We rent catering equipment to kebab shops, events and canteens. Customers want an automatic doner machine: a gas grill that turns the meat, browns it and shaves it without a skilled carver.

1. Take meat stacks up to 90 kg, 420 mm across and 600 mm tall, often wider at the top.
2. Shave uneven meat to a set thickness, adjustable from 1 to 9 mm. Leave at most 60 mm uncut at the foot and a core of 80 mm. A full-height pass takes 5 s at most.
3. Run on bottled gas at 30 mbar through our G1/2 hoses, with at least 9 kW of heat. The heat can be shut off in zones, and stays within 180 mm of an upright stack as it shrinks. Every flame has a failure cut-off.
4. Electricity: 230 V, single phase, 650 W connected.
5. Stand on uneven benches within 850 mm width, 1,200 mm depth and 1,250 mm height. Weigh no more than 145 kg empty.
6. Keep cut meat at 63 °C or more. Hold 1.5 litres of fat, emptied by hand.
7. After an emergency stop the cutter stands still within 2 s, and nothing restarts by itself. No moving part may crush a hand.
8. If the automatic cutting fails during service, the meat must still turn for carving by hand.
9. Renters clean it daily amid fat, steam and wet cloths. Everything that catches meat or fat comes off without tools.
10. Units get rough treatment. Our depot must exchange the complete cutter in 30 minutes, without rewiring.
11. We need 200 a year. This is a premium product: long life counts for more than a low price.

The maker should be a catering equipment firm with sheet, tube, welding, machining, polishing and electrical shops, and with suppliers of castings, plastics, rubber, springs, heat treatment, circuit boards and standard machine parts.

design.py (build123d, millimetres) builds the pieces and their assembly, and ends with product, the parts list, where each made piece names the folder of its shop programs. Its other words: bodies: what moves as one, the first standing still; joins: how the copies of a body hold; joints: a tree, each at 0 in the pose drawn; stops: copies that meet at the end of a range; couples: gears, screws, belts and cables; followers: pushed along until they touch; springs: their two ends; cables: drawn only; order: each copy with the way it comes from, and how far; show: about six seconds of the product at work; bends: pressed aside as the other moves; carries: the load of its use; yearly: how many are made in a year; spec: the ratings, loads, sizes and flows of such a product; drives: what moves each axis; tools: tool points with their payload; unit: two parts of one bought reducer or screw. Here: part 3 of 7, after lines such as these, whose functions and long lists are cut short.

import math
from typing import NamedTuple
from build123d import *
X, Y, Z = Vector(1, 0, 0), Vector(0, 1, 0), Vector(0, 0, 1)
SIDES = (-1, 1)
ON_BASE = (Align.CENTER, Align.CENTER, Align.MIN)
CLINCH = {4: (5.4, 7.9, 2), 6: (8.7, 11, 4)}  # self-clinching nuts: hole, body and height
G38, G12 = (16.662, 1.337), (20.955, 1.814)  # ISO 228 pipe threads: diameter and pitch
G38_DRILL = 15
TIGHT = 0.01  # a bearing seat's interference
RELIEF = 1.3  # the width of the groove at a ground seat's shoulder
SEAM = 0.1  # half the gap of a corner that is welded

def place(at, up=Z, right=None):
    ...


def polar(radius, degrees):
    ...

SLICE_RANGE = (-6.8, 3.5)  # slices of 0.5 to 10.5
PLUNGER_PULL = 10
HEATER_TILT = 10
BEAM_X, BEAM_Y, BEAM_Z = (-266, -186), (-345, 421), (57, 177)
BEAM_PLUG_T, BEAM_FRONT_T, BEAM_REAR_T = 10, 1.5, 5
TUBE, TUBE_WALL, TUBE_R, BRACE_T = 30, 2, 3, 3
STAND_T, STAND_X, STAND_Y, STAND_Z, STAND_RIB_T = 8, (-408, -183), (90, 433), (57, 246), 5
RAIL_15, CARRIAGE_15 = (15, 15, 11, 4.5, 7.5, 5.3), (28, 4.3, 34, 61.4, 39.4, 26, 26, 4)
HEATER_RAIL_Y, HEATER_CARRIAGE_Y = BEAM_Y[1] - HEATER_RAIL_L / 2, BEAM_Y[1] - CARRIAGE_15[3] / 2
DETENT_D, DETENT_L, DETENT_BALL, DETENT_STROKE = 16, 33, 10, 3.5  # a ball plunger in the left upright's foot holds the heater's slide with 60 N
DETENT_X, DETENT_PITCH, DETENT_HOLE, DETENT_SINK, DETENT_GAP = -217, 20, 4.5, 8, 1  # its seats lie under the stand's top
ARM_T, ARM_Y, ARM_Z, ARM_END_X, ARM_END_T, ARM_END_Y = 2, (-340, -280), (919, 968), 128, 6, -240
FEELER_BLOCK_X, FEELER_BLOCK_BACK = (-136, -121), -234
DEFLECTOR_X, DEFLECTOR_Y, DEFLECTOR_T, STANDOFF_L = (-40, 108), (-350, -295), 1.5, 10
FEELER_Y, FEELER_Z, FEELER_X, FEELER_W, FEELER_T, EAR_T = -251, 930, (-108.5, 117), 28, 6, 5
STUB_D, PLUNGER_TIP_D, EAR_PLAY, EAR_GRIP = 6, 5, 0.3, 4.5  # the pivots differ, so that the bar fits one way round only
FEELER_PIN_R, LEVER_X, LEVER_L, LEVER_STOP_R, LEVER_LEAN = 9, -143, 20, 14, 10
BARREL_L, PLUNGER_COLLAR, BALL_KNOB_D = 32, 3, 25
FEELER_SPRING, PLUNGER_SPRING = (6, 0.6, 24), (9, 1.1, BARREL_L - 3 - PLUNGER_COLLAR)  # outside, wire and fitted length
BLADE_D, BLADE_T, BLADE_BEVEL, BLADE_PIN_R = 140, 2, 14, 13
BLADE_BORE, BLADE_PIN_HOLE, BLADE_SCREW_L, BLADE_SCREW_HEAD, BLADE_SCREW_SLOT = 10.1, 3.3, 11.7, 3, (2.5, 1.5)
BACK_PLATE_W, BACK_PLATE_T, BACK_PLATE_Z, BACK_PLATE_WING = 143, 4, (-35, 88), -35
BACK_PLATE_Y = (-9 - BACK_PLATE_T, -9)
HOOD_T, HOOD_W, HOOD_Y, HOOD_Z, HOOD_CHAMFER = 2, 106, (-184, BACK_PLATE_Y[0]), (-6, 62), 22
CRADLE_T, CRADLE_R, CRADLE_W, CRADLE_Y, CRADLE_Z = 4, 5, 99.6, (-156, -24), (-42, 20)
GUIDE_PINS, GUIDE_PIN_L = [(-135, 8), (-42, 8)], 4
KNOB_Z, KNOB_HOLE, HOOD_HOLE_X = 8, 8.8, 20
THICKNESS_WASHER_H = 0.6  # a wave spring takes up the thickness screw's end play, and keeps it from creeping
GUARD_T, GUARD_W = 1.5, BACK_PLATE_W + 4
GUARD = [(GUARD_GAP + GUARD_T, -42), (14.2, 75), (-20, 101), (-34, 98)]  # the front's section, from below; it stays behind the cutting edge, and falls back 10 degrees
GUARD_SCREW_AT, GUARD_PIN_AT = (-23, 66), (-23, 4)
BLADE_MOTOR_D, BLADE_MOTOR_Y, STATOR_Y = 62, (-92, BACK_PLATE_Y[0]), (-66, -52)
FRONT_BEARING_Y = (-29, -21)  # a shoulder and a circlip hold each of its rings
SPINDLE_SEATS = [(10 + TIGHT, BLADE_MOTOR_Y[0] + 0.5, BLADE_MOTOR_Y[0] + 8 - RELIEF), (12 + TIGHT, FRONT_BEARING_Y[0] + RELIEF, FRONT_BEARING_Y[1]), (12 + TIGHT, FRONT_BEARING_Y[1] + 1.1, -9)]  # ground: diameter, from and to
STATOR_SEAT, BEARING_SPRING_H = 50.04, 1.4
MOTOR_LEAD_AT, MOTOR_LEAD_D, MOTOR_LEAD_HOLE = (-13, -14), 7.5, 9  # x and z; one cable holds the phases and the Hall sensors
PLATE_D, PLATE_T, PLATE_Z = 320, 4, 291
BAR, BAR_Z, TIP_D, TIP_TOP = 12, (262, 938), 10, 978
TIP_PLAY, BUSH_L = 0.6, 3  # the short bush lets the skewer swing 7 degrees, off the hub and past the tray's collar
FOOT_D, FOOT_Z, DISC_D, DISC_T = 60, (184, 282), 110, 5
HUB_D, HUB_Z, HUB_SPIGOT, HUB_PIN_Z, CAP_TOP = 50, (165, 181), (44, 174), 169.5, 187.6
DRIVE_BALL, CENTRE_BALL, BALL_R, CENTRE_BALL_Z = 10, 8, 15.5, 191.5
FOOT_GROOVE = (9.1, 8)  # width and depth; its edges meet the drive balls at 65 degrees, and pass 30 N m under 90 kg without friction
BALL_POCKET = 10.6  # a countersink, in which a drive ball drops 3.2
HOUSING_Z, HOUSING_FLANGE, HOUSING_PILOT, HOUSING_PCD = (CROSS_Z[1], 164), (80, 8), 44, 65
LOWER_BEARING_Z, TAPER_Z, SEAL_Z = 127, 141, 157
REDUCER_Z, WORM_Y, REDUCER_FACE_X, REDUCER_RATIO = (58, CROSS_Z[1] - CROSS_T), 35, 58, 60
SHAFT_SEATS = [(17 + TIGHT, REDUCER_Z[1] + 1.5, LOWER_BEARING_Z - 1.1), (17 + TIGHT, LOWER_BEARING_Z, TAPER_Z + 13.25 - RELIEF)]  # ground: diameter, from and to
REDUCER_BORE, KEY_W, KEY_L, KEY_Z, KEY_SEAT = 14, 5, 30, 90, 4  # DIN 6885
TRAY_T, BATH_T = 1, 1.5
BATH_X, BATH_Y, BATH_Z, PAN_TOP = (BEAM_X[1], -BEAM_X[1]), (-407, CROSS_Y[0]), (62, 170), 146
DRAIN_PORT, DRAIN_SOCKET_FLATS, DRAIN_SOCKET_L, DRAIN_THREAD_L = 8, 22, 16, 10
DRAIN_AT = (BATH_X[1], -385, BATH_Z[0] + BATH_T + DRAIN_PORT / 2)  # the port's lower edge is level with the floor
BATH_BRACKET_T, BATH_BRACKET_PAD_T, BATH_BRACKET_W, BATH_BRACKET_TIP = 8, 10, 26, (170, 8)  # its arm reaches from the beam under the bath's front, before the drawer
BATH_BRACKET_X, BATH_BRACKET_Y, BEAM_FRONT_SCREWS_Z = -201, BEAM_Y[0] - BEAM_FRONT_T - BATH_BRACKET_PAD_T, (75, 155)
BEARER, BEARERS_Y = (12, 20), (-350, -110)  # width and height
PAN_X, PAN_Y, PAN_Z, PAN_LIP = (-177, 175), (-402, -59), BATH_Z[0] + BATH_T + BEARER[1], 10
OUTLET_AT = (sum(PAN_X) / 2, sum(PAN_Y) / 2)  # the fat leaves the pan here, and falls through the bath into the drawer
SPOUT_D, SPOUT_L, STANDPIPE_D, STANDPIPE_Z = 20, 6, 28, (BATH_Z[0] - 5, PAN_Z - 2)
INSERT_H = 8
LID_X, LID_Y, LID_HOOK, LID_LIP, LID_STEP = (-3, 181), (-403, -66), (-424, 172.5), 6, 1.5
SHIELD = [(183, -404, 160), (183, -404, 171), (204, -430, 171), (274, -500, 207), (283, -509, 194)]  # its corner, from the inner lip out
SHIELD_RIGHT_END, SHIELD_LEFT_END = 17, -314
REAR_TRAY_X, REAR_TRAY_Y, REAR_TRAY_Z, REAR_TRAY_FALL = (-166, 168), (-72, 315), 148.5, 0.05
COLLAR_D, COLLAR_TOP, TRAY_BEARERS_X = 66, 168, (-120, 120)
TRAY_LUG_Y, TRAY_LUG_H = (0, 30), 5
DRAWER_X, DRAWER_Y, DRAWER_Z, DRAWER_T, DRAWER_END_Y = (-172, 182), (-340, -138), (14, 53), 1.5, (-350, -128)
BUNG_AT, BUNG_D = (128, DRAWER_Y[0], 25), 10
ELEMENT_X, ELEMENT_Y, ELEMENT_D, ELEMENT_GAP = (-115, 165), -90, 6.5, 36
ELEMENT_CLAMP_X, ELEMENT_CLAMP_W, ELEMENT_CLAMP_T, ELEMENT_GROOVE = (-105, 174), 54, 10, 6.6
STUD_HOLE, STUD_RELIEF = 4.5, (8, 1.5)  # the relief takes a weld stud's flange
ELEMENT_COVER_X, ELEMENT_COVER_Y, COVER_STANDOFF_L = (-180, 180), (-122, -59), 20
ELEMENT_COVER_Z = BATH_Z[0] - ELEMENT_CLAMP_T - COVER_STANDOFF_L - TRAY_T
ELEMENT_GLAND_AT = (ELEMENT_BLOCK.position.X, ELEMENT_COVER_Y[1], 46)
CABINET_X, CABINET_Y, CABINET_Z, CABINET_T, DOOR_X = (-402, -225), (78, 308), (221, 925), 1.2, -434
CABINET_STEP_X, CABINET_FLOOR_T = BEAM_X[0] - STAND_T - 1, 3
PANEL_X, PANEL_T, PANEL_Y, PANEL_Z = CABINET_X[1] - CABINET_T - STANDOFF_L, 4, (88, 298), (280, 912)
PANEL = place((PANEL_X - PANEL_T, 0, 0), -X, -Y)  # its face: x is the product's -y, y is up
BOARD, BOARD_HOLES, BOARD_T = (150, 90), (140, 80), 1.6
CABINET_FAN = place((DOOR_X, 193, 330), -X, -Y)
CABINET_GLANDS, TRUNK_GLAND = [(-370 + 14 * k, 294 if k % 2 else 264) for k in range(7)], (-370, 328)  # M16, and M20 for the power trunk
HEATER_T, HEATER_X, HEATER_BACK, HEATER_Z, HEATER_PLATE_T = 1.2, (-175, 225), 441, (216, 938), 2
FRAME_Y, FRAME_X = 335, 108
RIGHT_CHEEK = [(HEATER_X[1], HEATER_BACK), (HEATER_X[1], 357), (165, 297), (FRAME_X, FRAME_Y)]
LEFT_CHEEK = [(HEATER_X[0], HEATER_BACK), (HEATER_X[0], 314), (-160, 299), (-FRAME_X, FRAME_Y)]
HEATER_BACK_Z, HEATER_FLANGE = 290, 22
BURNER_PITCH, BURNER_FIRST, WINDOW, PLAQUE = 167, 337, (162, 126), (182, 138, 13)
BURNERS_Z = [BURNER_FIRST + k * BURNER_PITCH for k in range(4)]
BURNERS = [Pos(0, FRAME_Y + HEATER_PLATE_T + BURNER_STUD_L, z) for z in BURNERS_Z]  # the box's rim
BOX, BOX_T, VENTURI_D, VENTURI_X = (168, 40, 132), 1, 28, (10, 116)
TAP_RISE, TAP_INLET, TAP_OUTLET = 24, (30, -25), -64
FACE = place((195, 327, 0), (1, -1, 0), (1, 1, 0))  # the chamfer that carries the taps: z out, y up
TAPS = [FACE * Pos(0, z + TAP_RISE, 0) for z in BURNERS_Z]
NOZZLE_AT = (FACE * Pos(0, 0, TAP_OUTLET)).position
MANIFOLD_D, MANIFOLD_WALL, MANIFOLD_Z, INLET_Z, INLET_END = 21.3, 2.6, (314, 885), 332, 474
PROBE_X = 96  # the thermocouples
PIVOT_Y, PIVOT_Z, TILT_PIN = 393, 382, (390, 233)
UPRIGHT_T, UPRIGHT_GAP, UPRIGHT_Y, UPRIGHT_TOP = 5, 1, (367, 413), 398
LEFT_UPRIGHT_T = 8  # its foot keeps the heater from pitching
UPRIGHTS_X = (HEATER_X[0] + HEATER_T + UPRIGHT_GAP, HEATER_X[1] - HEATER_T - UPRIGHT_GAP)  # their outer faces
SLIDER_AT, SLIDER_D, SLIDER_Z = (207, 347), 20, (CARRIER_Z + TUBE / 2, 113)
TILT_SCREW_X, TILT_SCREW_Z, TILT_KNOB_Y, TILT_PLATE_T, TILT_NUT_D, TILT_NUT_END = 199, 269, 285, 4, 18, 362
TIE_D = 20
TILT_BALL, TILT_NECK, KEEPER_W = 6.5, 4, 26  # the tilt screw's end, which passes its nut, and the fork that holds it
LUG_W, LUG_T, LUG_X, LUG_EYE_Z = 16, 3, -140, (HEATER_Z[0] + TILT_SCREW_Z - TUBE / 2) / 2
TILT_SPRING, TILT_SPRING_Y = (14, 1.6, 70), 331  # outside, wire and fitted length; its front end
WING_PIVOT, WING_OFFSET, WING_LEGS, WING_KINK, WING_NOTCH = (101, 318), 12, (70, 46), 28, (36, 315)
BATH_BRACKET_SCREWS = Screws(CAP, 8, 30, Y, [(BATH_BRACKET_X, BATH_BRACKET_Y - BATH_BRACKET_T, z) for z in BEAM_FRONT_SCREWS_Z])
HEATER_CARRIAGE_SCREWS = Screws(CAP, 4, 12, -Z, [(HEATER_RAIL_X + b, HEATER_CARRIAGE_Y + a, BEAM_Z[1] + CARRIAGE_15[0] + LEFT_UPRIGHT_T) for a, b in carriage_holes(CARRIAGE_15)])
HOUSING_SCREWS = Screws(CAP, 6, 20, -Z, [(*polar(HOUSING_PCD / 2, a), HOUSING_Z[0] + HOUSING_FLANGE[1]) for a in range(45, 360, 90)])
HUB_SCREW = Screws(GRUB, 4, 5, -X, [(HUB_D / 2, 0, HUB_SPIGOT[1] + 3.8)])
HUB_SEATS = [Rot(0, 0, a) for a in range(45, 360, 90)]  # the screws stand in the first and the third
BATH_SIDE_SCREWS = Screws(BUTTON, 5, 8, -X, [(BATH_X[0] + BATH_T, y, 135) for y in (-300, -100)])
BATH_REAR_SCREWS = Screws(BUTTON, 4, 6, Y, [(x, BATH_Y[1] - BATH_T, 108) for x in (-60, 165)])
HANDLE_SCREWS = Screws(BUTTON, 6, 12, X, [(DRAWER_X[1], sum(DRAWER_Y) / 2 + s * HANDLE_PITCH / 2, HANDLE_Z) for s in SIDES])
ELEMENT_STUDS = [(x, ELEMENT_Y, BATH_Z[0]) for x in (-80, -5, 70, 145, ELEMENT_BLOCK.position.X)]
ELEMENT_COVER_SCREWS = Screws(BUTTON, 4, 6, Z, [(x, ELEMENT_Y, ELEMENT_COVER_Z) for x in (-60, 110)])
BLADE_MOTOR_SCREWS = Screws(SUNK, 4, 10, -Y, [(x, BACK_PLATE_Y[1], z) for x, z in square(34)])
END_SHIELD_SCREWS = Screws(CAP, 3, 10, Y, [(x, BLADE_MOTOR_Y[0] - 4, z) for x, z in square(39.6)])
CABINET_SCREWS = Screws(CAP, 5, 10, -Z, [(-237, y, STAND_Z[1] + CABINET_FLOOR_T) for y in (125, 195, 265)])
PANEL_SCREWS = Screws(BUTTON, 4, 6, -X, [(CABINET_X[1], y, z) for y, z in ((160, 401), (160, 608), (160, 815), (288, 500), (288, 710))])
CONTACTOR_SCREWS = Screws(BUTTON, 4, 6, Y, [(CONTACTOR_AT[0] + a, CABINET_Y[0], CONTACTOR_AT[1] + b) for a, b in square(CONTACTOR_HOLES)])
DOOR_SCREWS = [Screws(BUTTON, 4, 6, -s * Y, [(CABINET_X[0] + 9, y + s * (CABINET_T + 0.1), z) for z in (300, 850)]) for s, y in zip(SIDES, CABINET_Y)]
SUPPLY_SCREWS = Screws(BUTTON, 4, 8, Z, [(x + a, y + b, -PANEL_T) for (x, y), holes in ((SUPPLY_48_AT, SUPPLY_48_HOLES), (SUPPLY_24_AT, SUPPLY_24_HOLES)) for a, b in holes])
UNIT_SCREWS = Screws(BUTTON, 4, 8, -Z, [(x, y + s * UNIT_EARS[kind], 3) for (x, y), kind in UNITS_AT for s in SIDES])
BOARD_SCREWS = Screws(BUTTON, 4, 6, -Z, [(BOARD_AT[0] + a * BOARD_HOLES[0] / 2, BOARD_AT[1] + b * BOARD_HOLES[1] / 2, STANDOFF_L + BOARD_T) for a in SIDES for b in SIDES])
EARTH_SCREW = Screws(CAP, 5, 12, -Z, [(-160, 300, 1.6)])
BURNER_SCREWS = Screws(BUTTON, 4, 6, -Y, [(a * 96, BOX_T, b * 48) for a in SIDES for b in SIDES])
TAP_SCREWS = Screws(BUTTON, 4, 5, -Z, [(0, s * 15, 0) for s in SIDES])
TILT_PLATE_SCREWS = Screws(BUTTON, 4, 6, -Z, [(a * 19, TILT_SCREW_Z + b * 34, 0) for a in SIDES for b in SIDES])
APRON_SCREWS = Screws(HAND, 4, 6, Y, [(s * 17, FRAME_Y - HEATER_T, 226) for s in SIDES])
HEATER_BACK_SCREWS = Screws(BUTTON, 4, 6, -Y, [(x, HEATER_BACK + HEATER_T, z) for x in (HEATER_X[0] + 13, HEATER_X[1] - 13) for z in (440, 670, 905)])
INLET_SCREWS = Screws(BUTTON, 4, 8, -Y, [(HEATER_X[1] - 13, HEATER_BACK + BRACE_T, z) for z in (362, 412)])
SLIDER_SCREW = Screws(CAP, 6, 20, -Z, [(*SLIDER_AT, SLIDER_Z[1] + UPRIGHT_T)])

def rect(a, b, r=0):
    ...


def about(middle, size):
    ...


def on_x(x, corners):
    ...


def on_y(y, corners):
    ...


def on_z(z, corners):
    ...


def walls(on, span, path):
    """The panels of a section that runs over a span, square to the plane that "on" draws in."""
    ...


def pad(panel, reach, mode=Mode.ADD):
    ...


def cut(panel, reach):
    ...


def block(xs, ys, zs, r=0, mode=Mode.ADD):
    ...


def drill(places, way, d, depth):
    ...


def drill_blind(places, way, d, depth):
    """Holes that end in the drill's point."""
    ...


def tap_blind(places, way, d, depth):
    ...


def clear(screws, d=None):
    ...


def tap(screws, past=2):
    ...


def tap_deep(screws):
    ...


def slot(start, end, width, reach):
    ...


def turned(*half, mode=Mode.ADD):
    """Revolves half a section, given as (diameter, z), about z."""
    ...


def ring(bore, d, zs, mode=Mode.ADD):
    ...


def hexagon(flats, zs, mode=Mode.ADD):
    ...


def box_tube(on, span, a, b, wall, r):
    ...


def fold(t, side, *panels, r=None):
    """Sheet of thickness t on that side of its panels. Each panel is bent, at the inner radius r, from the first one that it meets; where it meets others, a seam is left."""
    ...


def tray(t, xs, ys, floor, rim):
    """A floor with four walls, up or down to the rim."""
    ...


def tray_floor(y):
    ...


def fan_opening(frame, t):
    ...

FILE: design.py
# ---------------------------------------------------------------- feeler, in its frame: z along the axis, y up


def make_feeler_bar():
    with BuildPart() as bar:  # its face runs through the axis, so rocking leaves the slice as it is
        block((-FEELER_T, 0), (-FEELER_W, -0.8), FEELER_X)
    return bar.part


def feeler_ear(pivot):
    pad(on_z(0, [(8, 8, 7), (-16, 8, 5), (-16, -12, 10), (-12, -39, 2), (3, -28, 5), (8, -6, 8)]), Z * EAR_T)
    drill([(0, 0, 0)], Z, pivot + 0.2, EAR_T)


def make_feeler_ear():
    with BuildPart() as ear:
        feeler_ear(STUB_D)
        drill([(-FEELER_PIN_R, 0, 0)], Z, 4.2, EAR_T)
    return ear.part


def make_plunger_ear():
    with BuildPart() as ear:
        feeler_ear(PLUNGER_TIP_D)
    return ear.part


def make_feeler_shaft():
    inner, face, ear = LEVER_X - 5, FEELER_BLOCK_X[1] + 1.1, FEELER_X[0] - EAR_T
    flange, end = ear - EAR_PLAY, ear + EAR_GRIP
    with BuildPart() as shaft:
        turned((0, inner), (7, inner), (8, inner + 0.5), (8, face), (10.5, face), (10.5, face + 0.5), (25, face + 0.5), (26, face + 1), (26, flange - 0.5), (25, flange), (STUB_D, flange), (STUB_D, end - 0.3), (STUB_D - 0.6, end), (0, end))
        drill([(-FEELER_PIN_R, 0, face)], Z, 4, 8)
    return shaft.part


def make_feeler_collar():
    face, end = FEELER_BLOCK_X[0] - 1.1, LEVER_X - 8.5
    with BuildPart() as collar:  # holds the shaft in its bearings, and carries the lever pin and the magnet
        turned((8.02, face), (10.5, face), (10.5, face - 0.5), (18, face - 0.5), (18, end + 0.5), (17, end), (8.02, end))
        drill([(0, 0, LEVER_X)], Y, 4, 9)
        drill([(0, 0, LEVER_X)], -Y, 4, 9)
    return collar.part


def coil(outside, wire, fitted):
    turned((outside - 2 * wire, 0), (outside, 0), (outside, fitted), (outside - 2 * wire, fitted))


def make_feeler_spring():
    with BuildPart() as spring:  # pulls the feeler against the meat
        coil(*FEELER_SPRING)
    return spring.part


def make_plunger_barrel():
    with BuildPart() as barrel:
        turned((10.1, 0), (20, 0), (20, BARREL_L - 1), (18, BARREL_L), (6.2, BARREL_L), (6.2, BARREL_L - 3), (9.3, BARREL_L - 3), (9.3, PLUNGER_COLLAR + PLUNGER_PULL), (10.1, PLUNGER_COLLAR + PLUNGER_PULL))
    return barrel.part


def make_plunger_pin():
    ear, end = FEELER_X[1] + EAR_T - ARM_END_X - ARM_END_T, BARREL_L + 8
    tip, shoulder = ear - EAR_GRIP, ear + EAR_PLAY
    with BuildPart() as pin:
        turned((0, tip), (PLUNGER_TIP_D - 1, tip), (PLUNGER_TIP_D, tip + 0.5), (PLUNGER_TIP_D, shoulder), (9.4, shoulder), (10, shoulder + 0.3), (10, PLUNGER_COLLAR), (6, PLUNGER_COLLAR), (6, end - 0.6), (4.8, end), (0, end))
    return pin.part


def make_plunger_spring():
    with BuildPart() as spring:
        coil(*PLUNGER_SPRING)
    return spring.part


# ---------------------------------------------------------------- cutting unit, in its frame; round pieces along z


def hood_section(inset=0):
    half, top, kink = HOOD_W / 2 - inset, HOOD_Z[1] - inset, HOOD_CHAMFER - inset * (2 - math.sqrt(2))
    return [(-half, HOOD_Z[0]), (-half, top - kink), (kink - half, top), (half - kink, top), (half, top - kink), (half, HOOD_Z[0])]


def make_hood():
    with BuildPart() as hood:
        left, left_facet, roof, right_facet, right = walls(on_y, (HOOD_Y[0] + HOOD_T, HOOD_Y[1]), hood_section())
        fold(HOOD_T, -Z, roof, left_facet, right_facet, left, right)
        for y, z in GUIDE_PINS:  # the pins stop at the slots' ends
            slot((-HOOD_W / 2, y - SLICE_RANGE[1] + 0.1, z), (-HOOD_W / 2, y - SLICE_RANGE[0] - 0.1, z), 5.2, X * HOOD_W)
    return hood.part


def make_hood_end():
    with BuildPart() as end:
        pad(on_y(HOOD_Y[0], [(*c, 4) if c[1] > 0 else (*c, 1) for c in hood_section()]), Y * HOOD_T)
        drill([(0, HOOD_Y[0], KNOB_Z)], Y, KNOB_HOLE, HOOD_T)
        drill([(HOOD_HOLE_X, HOOD_Y[0], KNOB_Z - 3)], Y, 5, HOOD_T)
    return end.part


def make_back_plate():
    span, (low, top), t = about(0, BACK_PLATE_W), BACK_PLATE_Z, BACK_PLATE_T
    with BuildPart() as plate:
        fold(t, -Y, on_y(BACK_PLATE_Y[1], [(span[0] + 25, low, 4), (span[1] - 25, low, 4), (span[1], -8), (span[1], top), (span[0], top), (span[0], -8)]),
             *[on_x(x, [(BACK_PLATE_Y[1], -8), (BACK_PLATE_Y[1], top), (BACK_PLATE_WING, top, 4), (BACK_PLATE_WING, -8, 4)]) for x in span])
        drill([(0, BACK_PLATE_Y[0], 0)], Y, 30.2, t)
        clear(BLADE_MOTOR_SCREWS)
        drill([(span[0], *GUARD_SCREW_AT)], X, 4, BACK_PLATE_W)
        drill([(span[0], *GUARD_PIN_AT)], X, 5, BACK_PLATE_W)
    return plate.part


GUARD_WAY = [Vector(0, *polar(6, 70)), Vector(0, *polar(22, -28))]  # its weight seats the guard: it is lifted so far, and then comes off forward and down


def make_guard():
    with BuildPart() as guard:
        span = about(0, GUARD_W)
        cheek = [*GUARD, (-41, 88, 3), (-38, 2, 8), (-14, -30, 6), (-6, -42, 4)]
        fold(GUARD_T, -Y, *walls(on_x, span, GUARD), *[on_x(x, cheek) for x in span])
        for at, width in ((GUARD_SCREW_AT, 4.5), (GUARD_PIN_AT, 5.5)):  # bayonet slots
            seat = Vector(span[0], *at)
            elbow = seat - GUARD_WAY[0]
            slot(seat, elbow, width, X * GUARD_W)
            slot(elbow, elbow - GUARD_WAY[1], width, X * GUARD_W)
    return guard.part


def make_guard_screw():
    with BuildPart() as screw:  # 20 x 18
        turned((0, -6), (3.2, -6), (4, -5.6), (4, 0), (10, 0), (10, 6), (19, 6), (20, 6.5), (20, 11.5), (19, 12), (0, 12))
    return screw.part


def make_thickness_screw():
    groove, tip = -HOOD_T - THICKNESS_WASHER_H + 0.05, HOOD_Y[0] - CRADLE_Y[0] - 16
    with BuildPart() as screw:
        turned((0, tip), (4.8, tip), (6, tip + 0.6), (6, groove - 3), (8, groove - 2.5), (8, groove - 0.75), (6, groove - 0.75), (6, groove), (8, groove), (8, 0), (12, 0), (12, 3), (21, 3), (22, 3.5), (22, 9.5), (21, 10), (0, 10))
    return screw.part


def make_motor_housing():
    (back, front), d = BLADE_MOTOR_Y, BLADE_MOTOR_D
    nose, (clip, shoulder), seat = BACK_PLATE_Y[1] - 0.2, FRONT_BEARING_Y, 28 - TIGHT
    with BuildPart() as housing:  # seats, from the front: lip seal, 6001 bearing, circlip DIN 472, stator
        turned((23, nose), (29, nose), (30, nose - 0.5), (30, front), (d - 1, front), (d, front - 0.5), (d, back + 0.5), (d - 1, back), (51, back), (STATOR_SEAT, back + 0.5), (STATOR_SEAT, STATOR_Y[1]), (48, STATOR_Y[1]),
               (48, clip - 4), (29, clip - 4), (seat, clip - 3.5), (seat, clip - 1.3), (29.4, clip - 1.3), (29.4, clip), (seat, clip), (seat, shoulder), (22, shoulder), (22, nose - 0.5))
        tap_deep(BLADE_MOTOR_SCREWS.moved(Rot(90, 0, 0)))
        tap_deep(END_SHIELD_SCREWS.moved(Rot(90, 0, 0)))
    return housing.part


def make_end_shield():
    face, d, spigot = BLADE_MOTOR_Y[0], BLADE_MOTOR_D, STATOR_SEAT - 0.04
    floor = face - BEARING_SPRING_H
    with BuildPart() as shield:  # the 6000 bearing slides in it, against a wave spring
        turned((18, face - 4), (d - 1, face - 4), (d, face - 3.5), (d, face), (spigot, face), (spigot, face + 7.5), (49, face + 8), (27, face + 8), (26, face + 7.5), (26, floor), (18, floor))
        clear(END_SHIELD_SCREWS.moved(Rot(90, 0, 0)))
        drill([(MOTOR_LEAD_AT[0], -MOTOR_LEAD_AT[1], face - 4)], Z, MOTOR_LEAD_HOLE, 12)  # the motor's cable
    return shield.part


def make_spindle():
    rear, ((rear_d, rear_start, rear_end), (front_d, front_start, groove), (_, seal_start, front_end)) = BLADE_MOTOR_Y[0], SPINDLE_SEATS
    with BuildPart() as spindle:  # from the back: 6000 bearing, rotor, 6001 bearing, circlip DIN 471, seal, blade hub
        turned((0, rear), (9, rear), (rear_d, rear_start), (rear_d, rear_end), (9.6, rear_end), (9.6, rear_end + RELIEF), (14, rear_end + RELIEF),
               (14, STATOR_Y[0] - 1), (25, STATOR_Y[0] - 1), (26, STATOR_Y[0] - 0.5), (26, STATOR_Y[1]), (29, STATOR_Y[1]), (29, STATOR_Y[1] + 3), (16, STATOR_Y[1] + 3),
               (16, front_start - RELIEF), (11.6, front_start - RELIEF), (11.6, front_start), (front_d, front_start), (front_d, groove), (11.5, groove), (11.5, seal_start), (front_d, seal_start),
               (front_d, front_end), (11.4, front_end + 0.5), (10.04, front_end + 0.5), (10.04, -0.6), (9.2, -0.2), (0, -0.2))
        tap_blind([(0, 0, 0)], -Z, 6, 10)
    return spindle.part


def make_blade_hub():
    back = -8.5
    with BuildPart() as hub:
        turned((10, back), (35, back), (36, back + 0.5), (36, -BLADE_T - 0.3), (35.4, -BLADE_T), (10, -BLADE_T))
        drill([(BLADE_PIN_R, 0, 0)], -Z, 3, 9)
        drill_blind([(-18, 0, (back - BLADE_T) / 2)], X, 4.2, 8)  # a rod in here holds the spindle while the blade is changed
    return hub.part


def make_blade():
    with BuildPart() as blade:
        turned((BLADE_BORE, 0), (BLADE_D, 0), (BLADE_D - 2 * BLADE_T / math.tan(math.radians(BLADE_BEVEL)), -BLADE_T), (BLADE_BORE, -BLADE_T))
        drill([(BLADE_PIN_R, 0, 0)], -Z, BLADE_PIN_HOLE, BLADE_T)
    return blade.part


def make_blade_screw():
    tip = BLADE_SCREW_HEAD - BLADE_SCREW_L
    with BuildPart() as screw:  # slotted
        turned((0, tip), (4.8, tip), (6, tip + 0.6), (6, -2), (4.6, -2), (4.6, 0), (20, 0), (20, 1.3), (14, BLADE_SCREW_HEAD), (0, BLADE_SCREW_HEAD))
        block(about(0, 22), about(0, BLADE_SCREW_SLOT[0]), (BLADE_SCREW_HEAD - BLADE_SCREW_SLOT[1], BLADE_SCREW_HEAD), mode=Mode.SUBTRACT)
    return screw.part


# ---------------------------------------------------------------- skewer


def make_skewer_housing():
    (seat, top), (flange, t), pilot = HOUSING_Z, HOUSING_FLANGE, HOUSING_PILOT
    with BuildPart() as housing:  # seats, from the top: lip seal, 30203 bearing, 6003 bearing
        turned((36, seat - 3.5), (pilot - 1, seat - 3.5), (pilot, seat - 3), (pilot, seat), (flange - 1, seat), (flange, seat + 0.5), (flange, seat + t - 0.5), (flange - 1, seat + t), (HUB_D, seat + t), (HUB_D, top - 0.5), (HUB_D - 1, top),
               (41, top), (40 - 3 * TIGHT, top - 0.5), (40 - 3 * TIGHT, TAPER_Z), (31, TAPER_Z), (31, LOWER_BEARING_Z + 10), (35 - TIGHT, LOWER_BEARING_Z + 10), (35 - TIGHT, seat - 3))
        clear(HOUSING_SCREWS)
    return housing.part

def make_skewer_shaft():
    low, top, ((seat, start, groove), (_, lower, end)) = REDUCER_Z[0] + 4, HUB_Z[0] + 10, SHAFT_SEATS
    with BuildPart() as shaft:
        turned((0, low), (13, low), (REDUCER_BORE - 0.02, low + 0.5), (REDUCER_BORE - 0.02, start - 0.5), (16, start - 0.5), (seat, start), (seat, groove), (16.2, groove), (16.2, lower), (seat, lower),
               (seat, end), (16.6, end), (16.6, end + RELIEF), (25, end + RELIEF), (25, HUB_Z[0] - 0.7), (23.6, HUB_Z[0]), (15.98, HUB_Z[0]), (15.98, top - 0.5), (15, top), (0, top))
        slot(*[(KEY_SEAT, 0, z) for z in about(KEY_Z, KEY_L - KEY_W)], KEY_W - 0.02, X * KEY_W)
        drill([(-10, 0, HUB_PIN_Z)], X, 5, 20)
    return shaft.part


def make_hub():
    (low, top), (spigot, step) = HUB_Z, HUB_SPIGOT
    with BuildPart() as hub:
        turned((17, low), (HUB_D - 1, low), (HUB_D, low + 0.5), (HUB_D, step), (spigot - 0.1, step), (spigot - 0.1, top - 0.5), (spigot - 1.1, top), (16, top), (16, low + 0.5))
        drill([(-HUB_D / 2, 0, HUB_PIN_Z)], X, 5, HUB_D)
        pockets = [(0, s * BALL_R, top) for s in SIDES]  # the drive balls drop in here to free the skewer
        drill_blind(pockets, -Z, 4.2, 5)
        with Locations(*[place(at, -Z) for at in pockets]):
            Cone(BALL_POCKET / 2, 0, BALL_POCKET / 2, align=ON_BASE, mode=Mode.SUBTRACT)
        for screw in map(HUB_SCREW.moved, HUB_SEATS):  # the set screws' seats: one pair for driving, one for spinning freely
            drill_blind(screw.places, screw.way, 4.2, screw.length + 0.5)
        for s in SIDES:  # for a hook wrench
            drill_blind([(0, s * HUB_D / 2, HUB_PIN_Z)], Y * -s, 4.2, 5)
    return hub.part


def make_hub_cap():
    top, (spigot, step) = HUB_Z[1], HUB_SPIGOT
    with BuildPart() as cap:
        turned((spigot, step + 0.2), (HUB_D, step + 0.2), (HUB_D, CAP_TOP - 2), (HUB_D - 4, CAP_TOP), (18, CAP_TOP), (11, CENTRE_BALL_Z + 1), (CENTRE_BALL - 0.02, CENTRE_BALL_Z + 1), (CENTRE_BALL - 0.02, CENTRE_BALL_Z - CENTRE_BALL / 2), (0, CENTRE_BALL_Z - CENTRE_BALL / 2), (0, top), (spigot, top))
        balls = [(s * BALL_R, 0, top) for s in SIDES]
        drill_blind(balls, Z, DRIVE_BALL + 0.2, 6.1)
        drill(balls, Z, DRIVE_BALL - 0.2, CAP_TOP - top)  # the lip keeps the balls in
        for frame in HUB_SEATS[::2]:
            tap(HUB_SCREW.moved(frame), 0)
        for s in SIDES:  # for a hook wrench
            drill_blind([(0, s * HUB_D / 2, top + 2.5)], Y * -s, 3, 5)
    return cap.part


def make_skewer_foot():
    (low, top), seat, ring = FOOT_Z, CENTRE_BALL_Z + CENTRE_BALL / 2, CAP_TOP + 0.5
    with BuildPart() as foot:
        turned((0, seat), (11, seat), (22, ring), (50, ring), (53, low), (FOOT_D - 1, low), (FOOT_D, low + 0.5), (FOOT_D, top), (17, top), (17, BAR_Z[0]), (0, BAR_Z[0]))
        block(about(0, FOOT_D + 2), about(0, FOOT_GROOVE[0]), (low, low + FOOT_GROOVE[1]), mode=Mode.SUBTRACT)
    return foot.part


def make_skewer_disc():
    with BuildPart() as disc:
        Cylinder(DISC_D / 2, DISC_T, align=ON_BASE)
        block(about(0, BAR + 0.3), about(0, BAR + 0.3), (0, DISC_T), mode=Mode.SUBTRACT)
    return disc.part


def make_skewer_bar():
    with BuildPart() as bar:
        block(about(0, BAR), about(0, BAR), BAR_Z, 1)
        tap_blind([(0, 0, BAR_Z[1])], -Z, 6, 14)
    return bar.part


def make_skewer_tip():
    top = TIP_TOP - BAR_Z[1]
    with BuildPart() as tip:
        turned((0, -12), (4.8, -12), (6, -11.4), (6, -2), (4.6, -2), (4.6, 0), (BAR, 0), (BAR, 3), (TIP_D - TIP_PLAY, 6), (TIP_D - TIP_PLAY, top - 6), (3, top), (0, top))
    return tip.part


def make_meat_plate():
    half, rim = BAR / 2 + 0.3, PLATE_D / 2
    with BuildPart() as plate:
        Cylinder(rim, PLATE_T, align=ON_BASE)
        cut(on_z(0, [(-half, -half), (half, -half), (half, 20), (11, rim - 12), (20, rim + 1), (-20, rim + 1), (-11, rim - 12), (-half, 20)]), Z * PLATE_T)
        drill([(0, 14 - rim, 0)], Z, 7, PLATE_T)
    return plate.part


# ---------------------------------------------------------------- bath and trays


def folded_bath():
    with BuildPart() as bath:  # the standpipe keeps its water under the pan, and 24 under the lowest screws
        tray(BATH_T, BATH_X, BATH_Y, *BATH_Z)
        block((BATH_X[0] + BATH_T + SEAM, BATH_X[1] - BATH_T - SEAM), (BATH_Y[1] - BATH_T, BATH_Y[1]), (PAN_TOP, BATH_Z[1]), mode=Mode.SUBTRACT)
        clear(BATH_SIDE_SCREWS)
        clear(BATH_REAR_SCREWS)
        drill([(*OUTLET_AT, BATH_Z[0])], Z, STANDPIPE_D + 0.2, BATH_T)
    return bath.part


def make_bath():
    with BuildPart() as bath:
        add(folded_bath())
        drill([DRAIN_AT], -X, DRAIN_PORT, BATH_T + 1)  # it cuts into the bend, and is drilled after folding
    return bath.part


def bracket_leg():
    return about(BATH_BRACKET_X, BATH_BRACKET_W), (BEAM_FRONT_SCREWS_Z[0] - 12, BEAM_FRONT_SCREWS_Z[1] + 12)


def make_bath_bracket():
    """Carries the bath's front. It is pushed up against the floor before its screws are tightened"""
    ((left, right), (_, top)), (tip, tip_high), floor = bracket_leg(), BATH_BRACKET_TIP, BATH_Z[0]
    low = floor - BATH_BRACKET_W
    with BuildPart() as bracket:
        pad(on_y(BATH_BRACKET_Y, [(left, top, 4), (left, floor, 10), (right, low, 20), (0, low, 50), (tip, floor - tip_high, 3), (tip, floor, 3), (right, floor, 2), (right, top, 4)]), -Y * BATH_BRACKET_T)
        clear(BATH_BRACKET_SCREWS)
    return bracket.part


def make_bracket_pad():
    with BuildPart() as plate:  # keeps the bath's bracket clear of the drawer
        pad(on_y(BATH_BRACKET_Y, rect(*bracket_leg(), 4)), Y * BATH_BRACKET_PAD_T)
        clear(BATH_BRACKET_SCREWS)
    return plate.part


def make_standpipe():
    with BuildPart() as pipe:  # the fat's way to the drawer, and the bath's overflow
        ring(STANDPIPE_D - 2 * BATH_T, STANDPIPE_D, STANDPIPE_Z)
    return pipe.part


def make_drain_socket():
    with BuildPart() as socket:  # G3/8
        hexagon(DRAIN_SOCKET_FLATS, (0, DRAIN_SOCKET_L))
        drill([(0, 0, DRAIN_SOCKET_L)], -Z, G38[0], DRAIN_THREAD_L)
        drill_blind([(0, 0, DRAIN_SOCKET_L)], -Z, G38_DRILL, DRAIN_THREAD_L + 2)
        Hole(DRAIN_PORT / 2)
    return socket.part


def make_pan_bearer():
    with BuildPart() as bearer:
        pad(on_x(PAN_X[0] + 20, rect(about(0, BEARER[0]), (0, BEARER[1]), 1)), X * (PAN_X[1] - PAN_X[0] - 40))
    return bearer.part


def make_drawer_rail():
    """Hangs under the bath; y = 0 is the drawer's wall."""
    top, ledge = BATH_Z[0], DRAWER_Z[1] - TRAY_T
    with BuildPart() as rail:
        lip, web = walls(on_x, (-DRAWER_X[1], DRAWER_X[1]), [(-2.5, ledge), (-13, ledge), (-13, top)])
        fold(BATH_T, -Y, web, lip)
    return rail.part


def make_element_clamp():
    """The element is bedded in its groove with heat paste, and its face spreads the heat over the bath's floor"""
    top, turn = BATH_Z[0], ELEMENT_X[1] - ELEMENT_GAP / 2
    with BuildPart() as clamp:
        block(ELEMENT_CLAMP_X, about(ELEMENT_Y, ELEMENT_CLAMP_W), (top - ELEMENT_CLAMP_T, top), 3)
        with BuildSketch(Plane.XY.offset(top)) as groove:
            with Locations((ELEMENT_X[0], ELEMENT_Y)):
                SlotCenterToCenter(2 * (turn - ELEMENT_X[0]), ELEMENT_GAP + ELEMENT_GROOVE)
                SlotCenterToCenter(2 * (turn - ELEMENT_X[0]), ELEMENT_GAP - ELEMENT_GROOVE, mode=Mode.SUBTRACT)
        extrude(groove.sketch, -ELEMENT_D, mode=Mode.SUBTRACT)
        drill(ELEMENT_STUDS, -Z, STUD_HOLE, ELEMENT_CLAMP_T)
        drill(ELEMENT_STUDS, -Z, *STUD_RELIEF)
        tap(ELEMENT_COVER_SCREWS, top - ELEMENT_COVER_Z)
    return clamp.part


def make_element_cover():
    """Shuts in the element and its 230 V terminals; its rim is bedded in silicone"""
    with BuildPart() as cover:
        tray(TRAY_T, ELEMENT_COVER_X, ELEMENT_COVER_Y, ELEMENT_COVER_Z, BATH_Z[0])
        clear(ELEMENT_COVER_SCREWS)
        drill([ELEMENT_GLAND_AT], -Y, 16.3, TRAY_T)
    return cover.part


def make_drawer():
    (front, back), (low, top), rim = DRAWER_Y, DRAWER_Z, 11
    with BuildPart() as drawer:
        one_rim, one, floor, other, other_rim = walls(on_x, DRAWER_X, [(front - rim, top - TRAY_T), (front, top - TRAY_T), (front, low), (back, low), (back, top - TRAY_T), (back + rim, top - TRAY_T)])
        fold(TRAY_T, Z, floor, one, other, one_rim, other_rim)
        drill([BUNG_AT], Y, BUNG_D, TRAY_T)
    return drawer.part


def drawer_end(x, out, top):
    foot = 2
    fold(DRAWER_T, X * out, on_x(x, rect(DRAWER_END_Y, (foot, top))), on_z(foot, rect((x, x + out * 13), DRAWER_END_Y)))


def make_drawer_front():
    with BuildPart() as front:
        drawer_end(DRAWER_X[1], 1, BATH_Z[0] - 1)
        clear(HANDLE_SCREWS)
    return front.part


def make_drawer_back():
    with BuildPart() as back:
        drawer_end(DRAWER_X[0], -1, DRAWER_Z[1] - 4)
    return back.part


def make_pan():
    zs = (PAN_Z, PAN_TOP)
    with BuildPart() as pan:  # it is lifted by its lips
        fold(TRAY_T, Z, on_z(PAN_Z, rect(PAN_X, PAN_Y)), *[on_y(y, rect(PAN_X, zs)) for y in PAN_Y], *[on_x(x, rect(PAN_Y, zs)) for x in PAN_X],
             *[on_z(PAN_TOP, rect(PAN_X, (y, y - s * PAN_LIP))) for s, y in zip(SIDES, PAN_Y)])
        drill([(*OUTLET_AT, PAN_Z)], Z, SPOUT_D + 0.2, TRAY_T)
    return pan.part


def make_pan_spout():
    with BuildPart() as spout:  # flush with the pan's floor, and dips into the standpipe
        ring(SPOUT_D - 2 * TRAY_T, SPOUT_D, (PAN_Z - SPOUT_L, PAN_Z + TRAY_T))
    return spout.part


def pan_insert(inset):
    xs, ys = (PAN_X[0] + inset, PAN_X[1] - inset), (PAN_Y[0] + PAN_LIP + inset, PAN_Y[1] - PAN_LIP - inset)
    tray(TRAY_T, xs, ys, INSERT_H, 0)
    for x in (PAN_X[0] + 16, PAN_X[1] - 16):  # finger slots
        slot((x, sum(ys) / 2 - 16, INSERT_H), (x, sum(ys) / 2 + 16, INSERT_H), 9, -Z * TRAY_T)


def make_strainer():
    with BuildPart() as strainer:
        pan_insert(3)
        with Locations((*OUTLET_AT, INSERT_H)):
            with GridLocations(32, 32, 9, 9):
                Hole(4, TRAY_T)
        for x in (-100, 0, 100):  # the fat runs in under its walls
            block(about(OUTLET_AT[0] + x, 30), PAN_Y, (0, 2.5), mode=Mode.SUBTRACT)
    return strainer.part


def make_plain_tray():
    with BuildPart() as plain:
        pan_insert(5)
    return plain.part


def make_upper_tray():
    (front, back), (hook, high) = LID_Y, LID_HOOK
    with BuildPart() as lid:  # its right rim keeps the fat out of the bath
        fold(TRAY_T, Z, *walls(on_x, LID_X, [(back, PAN_TOP), (front, PAN_TOP), (front, high), LID_HOOK, (hook - LID_LIP, high + LID_LIP)]),
             on_x(LID_X[1], rect((front + 6, REAR_TRAY_Y[0] - 6), (PAN_TOP, PAN_TOP + LID_LIP))))
    return lid.part


def make_oil_shield():
    (inner, front, low), (_, _, seat) = SHIELD[:2]
    short = BEAM_Y[0] - BEAM_FRONT_T - 1.5  # the left ledge ends before the beam
    right, left = SHIELD[1:], [(-x, y, z) for x, y, z in SHIELD[1:]]
    right_end, left_end = [(x, SHIELD_RIGHT_END, z) for x, _, z in right], [(x, y, z) for (x, _, z), y in zip(left, (short, short, SHIELD_LEFT_END, SHIELD_LEFT_END))]
    x, _, z = Vector(left[1]) + (Vector(left[2]) - Vector(left[1])) * 0.3
    with BuildPart() as shield:
        fold(TRAY_T, -Z, [left[1], right[1], right_end[1], right_end[0], right[0], left[0], left_end[0], left_end[1]],
             [left[1], right[1], right[2], left[2]], [right[1], right_end[1], right_end[2], right[2]], [left[1], left_end[1], (x, short, z), (x, SHIELD_LEFT_END, z), left_end[2], left[2]],
             *[[a[2], b[2], b[3], a[3]] for a, b in ((left, right), (right, right_end), (left, left_end))],
             on_y(front, rect(about(0, 2 * inner - 36), (low, seat))), on_x(inner, rect((front + 18, BATH_Y[1] - 12), (low, seat))), on_x(-inner, rect((front + 18, short), (low, seat))))
    return shield.part


def make_rear_tray():
    (left, right), (front, back) = REAR_TRAY_X, REAR_TRAY_Y

    def at(x, y, rise=0):
        return x, y, tray_floor(y) + rise

    low, left_rim, right_rim = 9, 10, 24
    with BuildPart() as rear:  # its left rim reaches under the feed cover's lip
        fold(TRAY_T, Z, [at(left, front), at(right, front), at(right, back), at(left, back)],
             [at(right, front), at(right + low, front, low), at(right + right_rim, back + right_rim, right_rim), at(right, back)],
             [at(left, front), at(left - left_rim, front, left_rim), at(left - left_rim, back + left_rim, left_rim), at(left, back)],
             [at(left, back), at(right, back), at(right + right_rim, back + right_rim, right_rim), at(left + right_rim, back + right_rim, right_rim), at(left - left_rim, back + left_rim, left_rim)])
        drill([(0, 0, tray_floor(0) - 0.05)], Vector(0, -REAR_TRAY_FALL, 1).normalized(), COLLAR_D - 2 * BATH_T, 2 * TRAY_T)
    return rear.part


def make_tray_lug():
    front, back = TRAY_LUG_Y
    with BuildPart() as lug:  # the two lie outside the bearers, and keep the tray under the lip
        pad(on_x(-BRACE_T / 2, [(front, tray_floor(front)), (back, tray_floor(back)), (back, tray_floor(back) - TRAY_LUG_H, 2), (front, tray_floor(front) - TRAY_LUG_H, 2)]), X * BRACE_T)
    return lug.part


def make_tray_collar():
    with BuildPart() as collar:
        turned((COLLAR_D - 2 * BATH_T, REAR_TRAY_Z), (COLLAR_D, REAR_TRAY_Z), (COLLAR_D, COLLAR_TOP), (COLLAR_D - 2 * BATH_T, COLLAR_TOP))
        split(bisect_by=Plane((0, 0, tray_floor(0) + TRAY_T + 0.01), z_dir=(0, -REAR_TRAY_FALL, 1)))
    return collar.part


# ---------------------------------------------------------------- cabinet


def make_cabinet():
    (left, right), (low, top), step = CABINET_X, CABINET_Z, STAND_Z[1] + 1
    wall = [(left, low), (CABINET_STEP_X, low), (CABINET_STEP_X, step), (right, step), (right, top), (left, top)]
    with BuildPart() as cabinet:
        fold(CABINET_T, -X, on_x(right, rect(CABINET_Y, (step, top))), *[on_y(y, wall) for y in CABINET_Y], r=2)
        cut(on_y(CABINET_Y[0], rect((CABINET_STEP_X - 5, CABINET_STEP_X + 22), (low - 1, step + 12))), Y * CABINET_T)
        clear(PANEL_SCREWS)
        clear(CONTACTOR_SCREWS)
        for screws in DOOR_SCREWS:
            clear(screws, CLINCH[4][0])
        drill(on_y(CABINET_Y[1], CABINET_GLANDS), -Y, 16.3, CABINET_T)
        drill(on_y(CABINET_Y[1], [TRUNK_GLAND]), -Y, 20.3, CABINET_T)
    return cabinet.part


def make_cabinet_floor():
    inset = CABINET_T + SEAM
    ys = (CABINET_Y[0] + inset, CABINET_Y[1] - inset)
    with BuildPart() as floor:  # welded to all three walls
        fold(CABINET_FLOOR_T, Z, *walls(on_y, ys, [(CABINET_X[0], CABINET_Z[0]), (CABINET_STEP_X, CABINET_Z[0]), (CABINET_STEP_X, STAND_Z[1])]),
             on_z(STAND_Z[1], [(CABINET_STEP_X, ys[0]), (CABINET_X[1] - inset, ys[0], 2), (CABINET_X[1] - inset, ys[1], 2), (CABINET_STEP_X, ys[1])]))
        clear(CABINET_SCREWS)
    return floor.part


def make_cabinet_top():
    with BuildPart() as top:
        block(CABINET_X, CABINET_Y, (CABINET_Z[1], CABINET_Z[1] + CABINET_T), 3)
    return top.part


def make_cabinet_door():
    lap = CABINET_T + SEAM
    ys, zs, xs = (CABINET_Y[0] - lap, CABINET_Y[1] + lap), (CABINET_Z[0] - lap, CABINET_Z[1] + CABINET_T + lap), (DOOR_X, CABINET_X[0] + 18)
    with BuildPart() as door:
        fold(CABINET_T, X, on_x(DOOR_X, rect(ys, zs)), *[on_y(y, rect(xs, zs)) for y in ys], *[on_z(z, rect((DOOR_X, CABINET_X[0] + 5), ys)) for z in zs])
        for screws in DOOR_SCREWS:
            clear(screws)
        fan_opening(CABINET_FAN, CABINET_T)
        for k in range(6):  # the air leaves here
            slot((DOOR_X, 140, 800 + 14 * k), (DOOR_X, 246, 800 + 14 * k), 4, X * CABINET_T)
    return door.part


def make_panel():
    with BuildPart() as panel:
        block((-PANEL_Y[1], -PANEL_Y[0]), PANEL_Z, (-PANEL_T, 0), 4)
        tap(PANEL_SCREWS.moved(PANEL.inverse()), STANDOFF_L)
        clear(SUPPLY_SCREWS)
        tap(UNIT_SCREWS)
        clear(EARTH_SCREW)
        tap(BOARD_SCREWS, STANDOFF_L)
    return panel.part


def make_main_board():
    with BuildPart() as board:
        block(about(0, BOARD[0]), about(0, BOARD[1]), (0, BOARD_T))
        with GridLocations(*BOARD_HOLES, 2, 2):
            Hole(4.3 / 2)
    return board.part


# ---------------------------------------------------------------- heater

HEATER_PINS = [(PIVOT_Y, PIVOT_Z), TILT_PIN]
TILT_REACH, TILT_PIN_ANGLE = math.dist(TILT_PIN, (PIVOT_Y, PIVOT_Z)), math.degrees(math.atan2(TILT_PIN[1] - PIVOT_Z, TILT_PIN[0] - PIVOT_Y))
TILT_SCREW_ON_FACE = (TILT_SCREW_X - FACE.position.X) * math.sqrt(2)


def make_left_upright():
    x, seat = UPRIGHTS_X[0], BEAM_Z[1] + CARRIAGE_15[0] + LEFT_UPRIGHT_T
    front, back = UPRIGHT_Y
    with BuildPart() as upright:
        fold(LEFT_UPRIGHT_T, X, on_x(x, [(front, seat), (back, seat), (back, UPRIGHT_TOP, 15), (front, UPRIGHT_TOP, 15)]), on_z(seat, rect((BEAM_X[0] + 0.5, x), UPRIGHT_Y)), r=LEFT_UPRIGHT_T)
        clear(HEATER_CARRIAGE_SCREWS)
        drill(on_x(x, HEATER_PINS[:1]), X, 5, LEFT_UPRIGHT_T)
        drill([(DETENT_X, HEATER_CARRIAGE_Y, seat)], -Z, DETENT_D, LEFT_UPRIGHT_T)
    return upright.part


def make_right_upright():
    x, seat, (front, back), foot = UPRIGHTS_X[1], SLIDER_Z[1], UPRIGHT_Y, about(SLIDER_AT[1], 43)
    with BuildPart() as upright:
        fold(UPRIGHT_T, -X, on_x(x, [(foot[0], seat), (foot[1], seat), (foot[1], seat + 16, 6), (back, 176, 20), (back, UPRIGHT_TOP, 15), (front, UPRIGHT_TOP, 15), (front, 186, 10), (foot[0], seat + 18, 6)]),
             on_z(seat, [(x, foot[0]), (x, foot[1]), (x - 26, foot[1], 4), (x - 26, foot[0], 4)]), r=UPRIGHT_T)
        clear(SLIDER_SCREW)
        drill(on_x(x, HEATER_PINS), -X, 5, UPRIGHT_T)
    return upright.part


def make_heater_tie():
    with BuildPart() as tie:  # the tilt screw bears on it
        box_tube(on_x, (UPRIGHTS_X[0] + LEFT_UPRIGHT_T, UPRIGHTS_X[1] - UPRIGHT_T), (PIVOT_Y, PIVOT_Y + TIE_D), about(TILT_SCREW_Z, TUBE), TUBE_WALL, TUBE_R)
    return tie.part


def make_tilt_keeper():
    """A fork before the tilt screw's ball: a push on a gas knob can't tip the heater"""
    face, low, top = PIVOT_Y - TILT_BALL + 0.8, TILT_SCREW_Z - TUBE / 2, TILT_SCREW_Z + 10
    with BuildPart() as keeper:
        fold(BRACE_T, -Y, *walls(on_x, about(TILT_SCREW_X, KEEPER_W), [(face, top), (face, low), (PIVOT_Y + TIE_D - TUBE_R, low)]))
        slot((TILT_SCREW_X, face, TILT_SCREW_Z - 3), (TILT_SCREW_X, face, top), TILT_NECK + 0.6, -Y * BRACE_T)
    return keeper.part


def make_spring_lug():
    eye = LUG_EYE_Z - HEATER_Z[0]
    with BuildPart() as lug:  # one stands on the heater's bottom, one hangs under the tie
        pad(on_y(0, [(-LUG_W / 2, 0), (LUG_W / 2, 0), (LUG_W / 2, eye + 6, 6), (-LUG_W / 2, eye + 6, 6)]), -Y * LUG_T)
        drill([(0, 0, eye)], -Y, 5, LUG_T)
    return lug.part


def make_tilt_spring():
    with BuildPart() as spring:  # keeps the tilt screw on the tie when the heater's weight passes over its pivot
        coil(*TILT_SPRING)
    return spring.part


def make_slider():
    length = SLIDER_Z[1] - SLIDER_Z[0]
    with BuildPart() as slider:
        turned((0, 0), (SLIDER_D - 6, 0), (SLIDER_D, 3), (SLIDER_D, length), (0, length))
        tap_blind([(0, 0, length)], -Z, 6, 16.5)
    return slider.part


def cheek(path, side):
    x = path[0][0]
    wall, *rest = walls(on_z, HEATER_Z, path[:-1] + [(path[-1][0], path[-1][1] - 1.1)])
    fold(HEATER_T, X * -side, wall, *rest, on_y(HEATER_BACK, rect((x, x - side * HEATER_FLANGE), (INLET_Z + 20, HEATER_Z[1]))))
    drill([(x, PIVOT_Y, PIVOT_Z)], X * -side, 6.2, HEATER_T)
    clear(HEATER_BACK_SCREWS, CLINCH[4][0])


def make_right_cheek():
    arrow = [(0, 0), (7, 12), (3.5, 12), (3.5, 18), (-3.5, 18), (-3.5, 12), (-7, 12)]
    inward = Vector(-1, 1, 0).normalized()
    with BuildPart() as right:
        cheek(RIGHT_CHEEK, 1)
        for frame in TAPS:
            drill([frame.position], inward, 10, HEATER_T)
            clear(TAP_SCREWS.moved(frame))
            cut([tuple((frame * Pos(a, b + 33)).position) for a, b in arrow], inward * HEATER_T)
        clear(TILT_PLATE_SCREWS.moved(FACE))
        clear(INLET_SCREWS, CLINCH[4][0])
        slot(*[(FACE * Pos(TILT_SCREW_ON_FACE + a, TILT_SCREW_Z)).position for a in (-5, 7)], 14, inward * HEATER_T)
        with BuildSketch(Plane((HEATER_X[1], PIVOT_Y, PIVOT_Z), x_dir=Y, z_dir=X)):  # the pin in this slot limits the tilt
            with BuildLine(mode=Mode.PRIVATE):
                arc = CenterArc((0, 0), TILT_REACH, TILT_PIN_ANGLE + 0.06, HEATER_TILT - 0.12)
            SlotArc(arc, 6.4)
        extrude(amount=-HEATER_T, mode=Mode.SUBTRACT)
    return right.part


def make_left_cheek():
    low, front = HEATER_Z[0], UPRIGHT_Y[0]
    with BuildPart() as left:
        cheek(LEFT_CHEEK, -1)
        cut(on_x(HEATER_X[0], [(front - 9, low), (front - 4, low + 3), (HEATER_BACK - 33, low + 3), (HEATER_BACK, low + 9), (HEATER_BACK, low)]), X * HEATER_T)  # clears the upright's foot, also when tilted
    return left.part


def make_burner_frame():
    with BuildPart() as frame:
        pad(on_y(FRAME_Y, rect(about(0, 2 * FRAME_X + 8), HEATER_Z)), Y * HEATER_PLATE_T)
        for z in BURNERS_Z:
            cut(on_y(FRAME_Y, rect(about(0, WINDOW[0]), about(z, WINDOW[1]), 2)), Y * HEATER_PLATE_T)
            slot((0, FRAME_Y, z), (PROBE_X, FRAME_Y, z), 4.3, Y * HEATER_PLATE_T)  # the thermocouple slides in from the window
        clear(APRON_SCREWS, CLINCH[4][0])
    return frame.part


def heater_plate(z, corners, front):
    """The casing's top or bottom, with an ear for each wing's pivot."""
    (x, y), ear = WING_PIVOT, 9
    ears = [(FRAME_X + 14, FRAME_Y - 10), (x + ear, y - ear, ear - 1), (x - ear, y - ear, ear - 1), (x - ear, front)]
    pad(on_z(z, [*corners, RIGHT_CHEEK[2], *ears, *[(-c[0], *c[1:]) for c in ears[::-1]], *LEFT_CHEEK[2:0:-1]]), Z * HEATER_PLATE_T)
    drill([(s * x, y, z) for s in SIDES], Z, 5, HEATER_PLATE_T)


def make_heater_top():
    with BuildPart() as top:
        heater_plate(HEATER_Z[1], [(*LEFT_CHEEK[0], 2), (*RIGHT_CHEEK[0], 2), RIGHT_CHEEK[1]], 324)
    return top.part


def make_heater_bottom():
    with BuildPart() as bottom:  # open behind, for the burners' air
        heater_plate(HEATER_Z[0] - HEATER_PLATE_T, [(HEATER_X[0], RIGHT_CHEEK[1][1]), RIGHT_CHEEK[1]], FRAME_Y)
    return bottom.part


def make_burner_rib():
    with BuildPart() as rib:
        low, crest, high = walls(on_x, about(0, WINDOW[0] + 12), [(0, -15), (-7, -7), (-7, 7), (0, 15)])
        fold(TRAY_T, -Y, crest, low, high)
    return rib.part


def make_hook():
    face = FRAME_Y - 8
    with BuildPart() as hook:
        pad(on_x(-HEATER_PLATE_T / 2, [(FRAME_Y, 218), (FRAME_Y, 236), (face, 240), (face, 272), (face + 1, 300, 1), (face - 4, 300, 1), (face - 7, 262, 10), (face - 7, 228, 8), (face, 218)]), X * HEATER_PLATE_T)
    return hook.part


def make_burner_box():
    (w, deep, h), ear = BOX, 20
    xs, zs = about(0, w), about(0, h)
    with BuildPart() as box:  # its rim presses gasket and plaque against the frame
        fold(BOX_T, Y, on_y(deep, rect(xs, zs)), *[on_x(x, rect((0, deep), zs)) for x in xs], *[on_z(z, rect(xs, (0, deep))) for z in zs],
             *[on_y(0, rect((x, x + s * ear), zs)) for s, x in zip(SIDES, xs)])
        drill([(xs[1], NOZZLE_AT.Y - BURNERS[0].position.Y, TAP_RISE)], X, VENTURI_D + 0.2, BOX_T)
        clear(BURNER_SCREWS)
    return box.part
